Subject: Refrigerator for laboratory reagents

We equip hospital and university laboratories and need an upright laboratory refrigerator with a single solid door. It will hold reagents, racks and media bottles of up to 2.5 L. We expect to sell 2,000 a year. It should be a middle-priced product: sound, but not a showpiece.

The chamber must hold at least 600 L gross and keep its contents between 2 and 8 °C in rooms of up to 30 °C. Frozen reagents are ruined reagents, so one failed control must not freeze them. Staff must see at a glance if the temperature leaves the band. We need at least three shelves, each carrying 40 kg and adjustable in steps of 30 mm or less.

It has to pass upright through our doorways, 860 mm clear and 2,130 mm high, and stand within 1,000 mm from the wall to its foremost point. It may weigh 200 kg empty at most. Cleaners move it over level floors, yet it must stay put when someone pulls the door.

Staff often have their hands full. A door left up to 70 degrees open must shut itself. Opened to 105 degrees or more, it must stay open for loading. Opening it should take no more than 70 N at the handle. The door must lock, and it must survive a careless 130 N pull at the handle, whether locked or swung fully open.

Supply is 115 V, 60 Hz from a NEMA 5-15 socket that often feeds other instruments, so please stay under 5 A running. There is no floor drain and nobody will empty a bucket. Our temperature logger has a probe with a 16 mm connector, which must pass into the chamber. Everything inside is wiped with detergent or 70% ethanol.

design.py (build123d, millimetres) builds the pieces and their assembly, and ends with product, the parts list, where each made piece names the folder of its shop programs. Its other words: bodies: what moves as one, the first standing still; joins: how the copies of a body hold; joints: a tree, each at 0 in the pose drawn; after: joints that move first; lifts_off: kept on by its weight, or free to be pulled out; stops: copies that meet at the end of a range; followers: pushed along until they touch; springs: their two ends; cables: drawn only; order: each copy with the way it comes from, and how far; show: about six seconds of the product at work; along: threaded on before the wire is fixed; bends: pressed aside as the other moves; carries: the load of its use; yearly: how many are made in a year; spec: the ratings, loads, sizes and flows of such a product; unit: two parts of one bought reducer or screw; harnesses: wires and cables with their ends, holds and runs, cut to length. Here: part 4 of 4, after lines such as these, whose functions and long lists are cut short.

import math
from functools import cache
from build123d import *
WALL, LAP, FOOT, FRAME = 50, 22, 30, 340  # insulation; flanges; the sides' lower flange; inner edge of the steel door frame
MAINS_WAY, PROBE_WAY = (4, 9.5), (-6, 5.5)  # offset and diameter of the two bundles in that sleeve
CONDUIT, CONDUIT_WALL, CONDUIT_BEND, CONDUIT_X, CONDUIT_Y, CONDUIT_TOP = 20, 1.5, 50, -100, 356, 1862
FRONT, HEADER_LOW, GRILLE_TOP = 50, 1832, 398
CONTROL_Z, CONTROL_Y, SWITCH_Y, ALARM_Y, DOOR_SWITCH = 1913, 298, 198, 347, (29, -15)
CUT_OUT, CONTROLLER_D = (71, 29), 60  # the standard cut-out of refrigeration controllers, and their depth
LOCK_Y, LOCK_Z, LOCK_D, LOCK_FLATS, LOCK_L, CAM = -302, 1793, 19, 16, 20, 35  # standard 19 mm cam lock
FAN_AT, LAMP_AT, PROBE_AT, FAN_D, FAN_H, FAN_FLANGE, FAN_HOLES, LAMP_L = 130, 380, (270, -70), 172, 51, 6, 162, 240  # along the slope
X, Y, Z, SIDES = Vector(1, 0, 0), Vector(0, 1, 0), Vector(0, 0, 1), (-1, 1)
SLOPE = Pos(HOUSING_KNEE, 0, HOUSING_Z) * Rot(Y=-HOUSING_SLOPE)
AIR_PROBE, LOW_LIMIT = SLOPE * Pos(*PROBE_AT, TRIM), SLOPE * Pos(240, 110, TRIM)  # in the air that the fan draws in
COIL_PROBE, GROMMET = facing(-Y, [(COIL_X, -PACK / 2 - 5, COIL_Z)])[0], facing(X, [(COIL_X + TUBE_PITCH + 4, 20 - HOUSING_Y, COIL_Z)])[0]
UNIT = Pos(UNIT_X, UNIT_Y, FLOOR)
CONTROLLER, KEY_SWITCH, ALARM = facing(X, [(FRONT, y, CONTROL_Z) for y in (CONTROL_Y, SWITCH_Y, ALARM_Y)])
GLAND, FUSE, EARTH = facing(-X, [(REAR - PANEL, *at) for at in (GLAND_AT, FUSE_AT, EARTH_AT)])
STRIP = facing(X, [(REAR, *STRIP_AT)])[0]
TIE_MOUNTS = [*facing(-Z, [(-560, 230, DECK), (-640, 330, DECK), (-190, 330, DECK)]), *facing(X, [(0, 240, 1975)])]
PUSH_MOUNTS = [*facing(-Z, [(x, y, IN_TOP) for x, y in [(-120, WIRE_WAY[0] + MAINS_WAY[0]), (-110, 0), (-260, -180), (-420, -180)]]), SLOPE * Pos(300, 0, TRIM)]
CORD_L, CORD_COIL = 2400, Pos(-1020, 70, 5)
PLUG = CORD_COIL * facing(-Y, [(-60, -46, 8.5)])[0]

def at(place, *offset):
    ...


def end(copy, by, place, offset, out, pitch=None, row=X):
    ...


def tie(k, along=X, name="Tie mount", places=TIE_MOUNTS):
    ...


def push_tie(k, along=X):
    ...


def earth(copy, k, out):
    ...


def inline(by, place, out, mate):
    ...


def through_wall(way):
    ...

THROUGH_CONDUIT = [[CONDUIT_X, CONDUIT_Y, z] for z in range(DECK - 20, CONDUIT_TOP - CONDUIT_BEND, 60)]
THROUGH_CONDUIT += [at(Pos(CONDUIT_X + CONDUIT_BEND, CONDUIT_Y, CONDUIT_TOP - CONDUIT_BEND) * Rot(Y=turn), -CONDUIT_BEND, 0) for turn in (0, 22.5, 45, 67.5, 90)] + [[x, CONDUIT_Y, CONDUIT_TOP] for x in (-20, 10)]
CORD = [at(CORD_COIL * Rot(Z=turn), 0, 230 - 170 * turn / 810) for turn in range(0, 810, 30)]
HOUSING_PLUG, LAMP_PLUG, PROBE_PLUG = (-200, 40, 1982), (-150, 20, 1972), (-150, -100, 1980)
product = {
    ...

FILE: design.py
    "harnesses": [
        {"name": "Supply", "after": "Mains plug-1",
         "ends": {"plug": end("Mains plug-1", "mould", PLUG, (0, 0, -46), -Z),
                  "jacket": {"by": "strip", "at": at(GLAND, 0, 0, -25), "along": [1, 0, 0]},
                  "fuse": end("Fuse holder-1", "spade 4.8", FUSE, (0, 0, -32), -Z, 7),
                  "earth": earth("Earth stud-1", 0, Y), "shell": earth("Earth weld stud-1", 3, -Y),
                  "strip": end("Terminal strip-1", "ferrule", STRIP, (0, -10, 8), -Y, 10),
                  "unit": end("Compressor-1", "spade 6.3", UNIT * Pos(-143, 0, 148) * Rot(Z=90), (0, 0, 0), Y, 12)},
         "holds": {"gland": {"by": "Cord gland-1", "at": at(GLAND, 0, 0, 9), "along": [1, 0, 0]}, "fork": {"at": at(GLAND, 0, 50, -75), "along": [0, 0, 1]},
                   "tie": tie(0)},
         "runs": [["plug", CORD_L, *CORD[::-1], "gland", 34, "jacket"], ["fork", 100, "earth"], ["fork", 120, "shell"],
                  *[{"via": via, "cover": "sleeve"} for via in (["jacket", 80, "fork"], ["fork", 75, "fuse"], ["fork", 120, "strip"], ["fork", 270, "tie", 350, "unit"])]],
         "cables": [{"kind": "3x1.3 mains cord SJT", "d": 8.4, "from": "plug", "to": "jacket", "cores": [["L", "1", "1", "black", 4], ["N", "2", "2", "white", 4], ["PE", "3", "3", "green"]]}],
         "wires": [["L", "jacket.1", "fuse.1", "AWG16 black", 4], ["N", "jacket.2", "strip.2", "AWG16 white", 4], ["fused", "fuse.2", "strip.1", "AWG16 black", 4],
                   *[["PE", a, b, "AWG16 green-yellow"] for a, b in (("jacket.3", "shell.1"), ("shell.1", "earth.1"), ("earth.1", "strip.4"))],
                   ["cool", "strip.3", "unit.1", "AWG18 red", 3.4], ["N", "strip.2", "unit.2", "AWG18 white", 3.4], ["PE", "strip.4", "unit.3", "AWG18 green-yellow"]]},
        {"name": "Control", "after": "Mains plug-1",
         "ends": {"strip": end("Terminal strip-1", "ferrule", STRIP, (0, 10, 8), Y, 10) | {"fitted_in_place": True},
                  "power": end("Key switch contacts-1", "flag", KEY_SWITCH, (0, 5.5, -LOCK_L - 5.5), Y, 8),
                  "relays": end("Controller-1", "ferrule", CONTROLLER, (14, CUT_OUT[1] / 2 - 0.2, 7 - CONTROLLER_D), Y, 6),
                  "earth": earth("Earth stud-2", 1, Y), "liner": earth("Earth weld stud-2", 4, X),
                  "alarm": end("Alarm lamp-1", "solder", ALARM, (0, 5, -17), Y, 4),
                  "door": end("Door switch-1", "spade 4.8", Pos(*DOOR_SWITCH, HEADER_LOW), (0, 0, 20), Z, 12),
                  "plug": inline("Deutsch 6", HOUSING_PLUG, Y, "Housing.plug"), "lamp": inline("Deutsch 2", LAMP_PLUG, Y, "Lamp.plug")},
         "holds": {"rear": tie(1), "front": tie(2), "rail": tie(3, Y), "header": {"at": at(TIE_MOUNTS[3], -70, 0, 18), "along": [0, -1, 0]}, "ceiling": push_tie(0)},
         "runs": [{"via": ["strip", 145, "rear", 460, "front", 1985, *THROUGH_CONDUIT, [14, CONDUIT_Y + 3, CONTROL_Z], [12, FRAME, 1975], "rail", 75, "header"], "cover": "sleeve"},
                  ["header", 75, "power"], ["header", 180, "relays"], ["header", 215, "alarm"], ["header", 260, "door"], ["header", 270, "earth"],
                  {"via": ["header", 200, *through_wall(MAINS_WAY), "ceiling", 115, "plug"], "cover": "sleeve"}, ["ceiling", 140, "liner"], ["ceiling", 100, "lamp"]],
         "wires": [["fused", "strip.1", "power.1", "AWG18 black", 4], ["on", "power.2", "relays.1", "AWG18 brown", 4], ["N", "strip.2", "relays.2", "AWG18 white", 0.1],
                   ["call", "relays.3", "plug.3", "AWG18 violet", 3.4], ["cool", "plug.4", "strip.3", "AWG18 red", 3.4],
                   ["alarm", "relays.4", "alarm.1", "AWG18 orange", 0.01], ["N", "relays.2", "alarm.2", "AWG18 white", 0.06],
                   ["on", "relays.1", "door.1", "AWG18 brown", 0.3], ["on", "door.1", "plug.1", "AWG18 brown", 0.25], ["N", "strip.2", "plug.2", "AWG18 white", 0.25],
                   ["light", "door.2", "lamp.1", "AWG18 yellow", 0.05], ["N", "alarm.2", "lamp.2", "AWG18 white", 0.05],
                   *[["PE", a, b, "AWG18 green-yellow"] for a, b in (("strip.4", "earth.1"), ("earth.1", "liner.1"), ("liner.1", "plug.5"))]]},
        {"name": "Housing", "after": "Earth nut-6",
         "ends": {"plug": inline("Deutsch 6", HOUSING_PLUG, -Y, "Control.plug"), "earth": earth("Earth stud-3", 2, -Y),
                  "fan": end("Fan frame-1", "lead", SLOPE, (FAN_AT + 75, 0, FAN_H / 2), X, 3, Y),
                  "limit": end("Low-limit thermostat-1", "lead", LOW_LIMIT, (10, 0, 10), X, 4, Y)},
         "holds": {"floor": push_tie(4, Y), "fork": {"at": at(PUSH_MOUNTS[4], 0, 35, 14), "along": [0, 1, 0]}},
         "runs": [{"via": ["plug", 150, "floor", 37, "fork"], "cover": "sleeve"}, ["fork", 110, "fan"], ["fork", 105, "limit"], ["fork", 120, "earth"]],
         "wires": [["on", "plug.1", "fan.1", "AWG18 brown", 0.25], ["N", "plug.2", "fan.2", "AWG18 white", 0.25],
                   ["PE", "plug.5", "earth.1", "AWG18 green-yellow"], ["PE", "earth.1", "fan.3", "AWG18 green-yellow"],
                   ["call", "plug.3", "limit.1", "AWG18 violet", 3.4], ["cool", "limit.2", "plug.4", "AWG18 red", 3.4]]},
        {"name": "Lamp", "after": "Earth nut-6",
         "ends": {"plug": inline("Deutsch 2", LAMP_PLUG, -Y, "Control.lamp"), "lamp": end("Chamber lamp-1", "lead", SLOPE, (LAMP_AT, 0, 5), Z, 3)},
         "runs": [["plug", 90, "lamp"]],
         "wires": [["light", "plug.1", "lamp.1", "AWG18 yellow", 0.05], ["N", "plug.2", "lamp.2", "AWG18 white", 0.05]]},
        {"name": "Probes", "after": "Mains plug-1",
         "ends": {"inputs": end("Controller-1", "ferrule", CONTROLLER, (-20, CUT_OUT[1] / 2 - 0.2, 7 - CONTROLLER_D), Y, 5) | {"fitted_in_place": True},
                  "air": inline("Superseal 2", PROBE_PLUG, Y, "Air probe.plug"), "coil": end("Coil probe-1", "lead", COIL_PROBE, (0, 0, 0), Z, 2)},
         "holds": {"front": push_tie(1, Y), "side": push_tie(2), "rear": push_tie(3)},
         "runs": [{"via": ["inputs", 465, [20, 240, 2005], [22, 130, 2005], *through_wall(PROBE_WAY), "front"], "cover": "grey sleeve"}, ["front", 100, "air"],
                  ["front", 270, "side", 165, "rear", 240, *[at(GROMMET, 0, 0, z) for z in (10, 0, -10)], "coil"]],
         "wires": [[f"{probe} {n}", f"{probe}.{n}", f"inputs.{2 * k + n}", "AWG22 grey", 0.001] for k, probe in enumerate(("air", "coil")) for n in (1, 2)]},
        {"name": "Air probe", "after": "Earth nut-6",
         "ends": {"plug": inline("Superseal 2", PROBE_PLUG, -Y, "Probes.air"), "probe": end("Probe-1", "lead", AIR_PROBE, (0, 0, 18), Z, 2)},
         "runs": [["plug", 150, "probe"]],
         "wires": [[f"air {n}", f"probe.{n}", f"plug.{n}", "AWG22 grey", 0.001] for n in (1, 2)]},
    ],
}
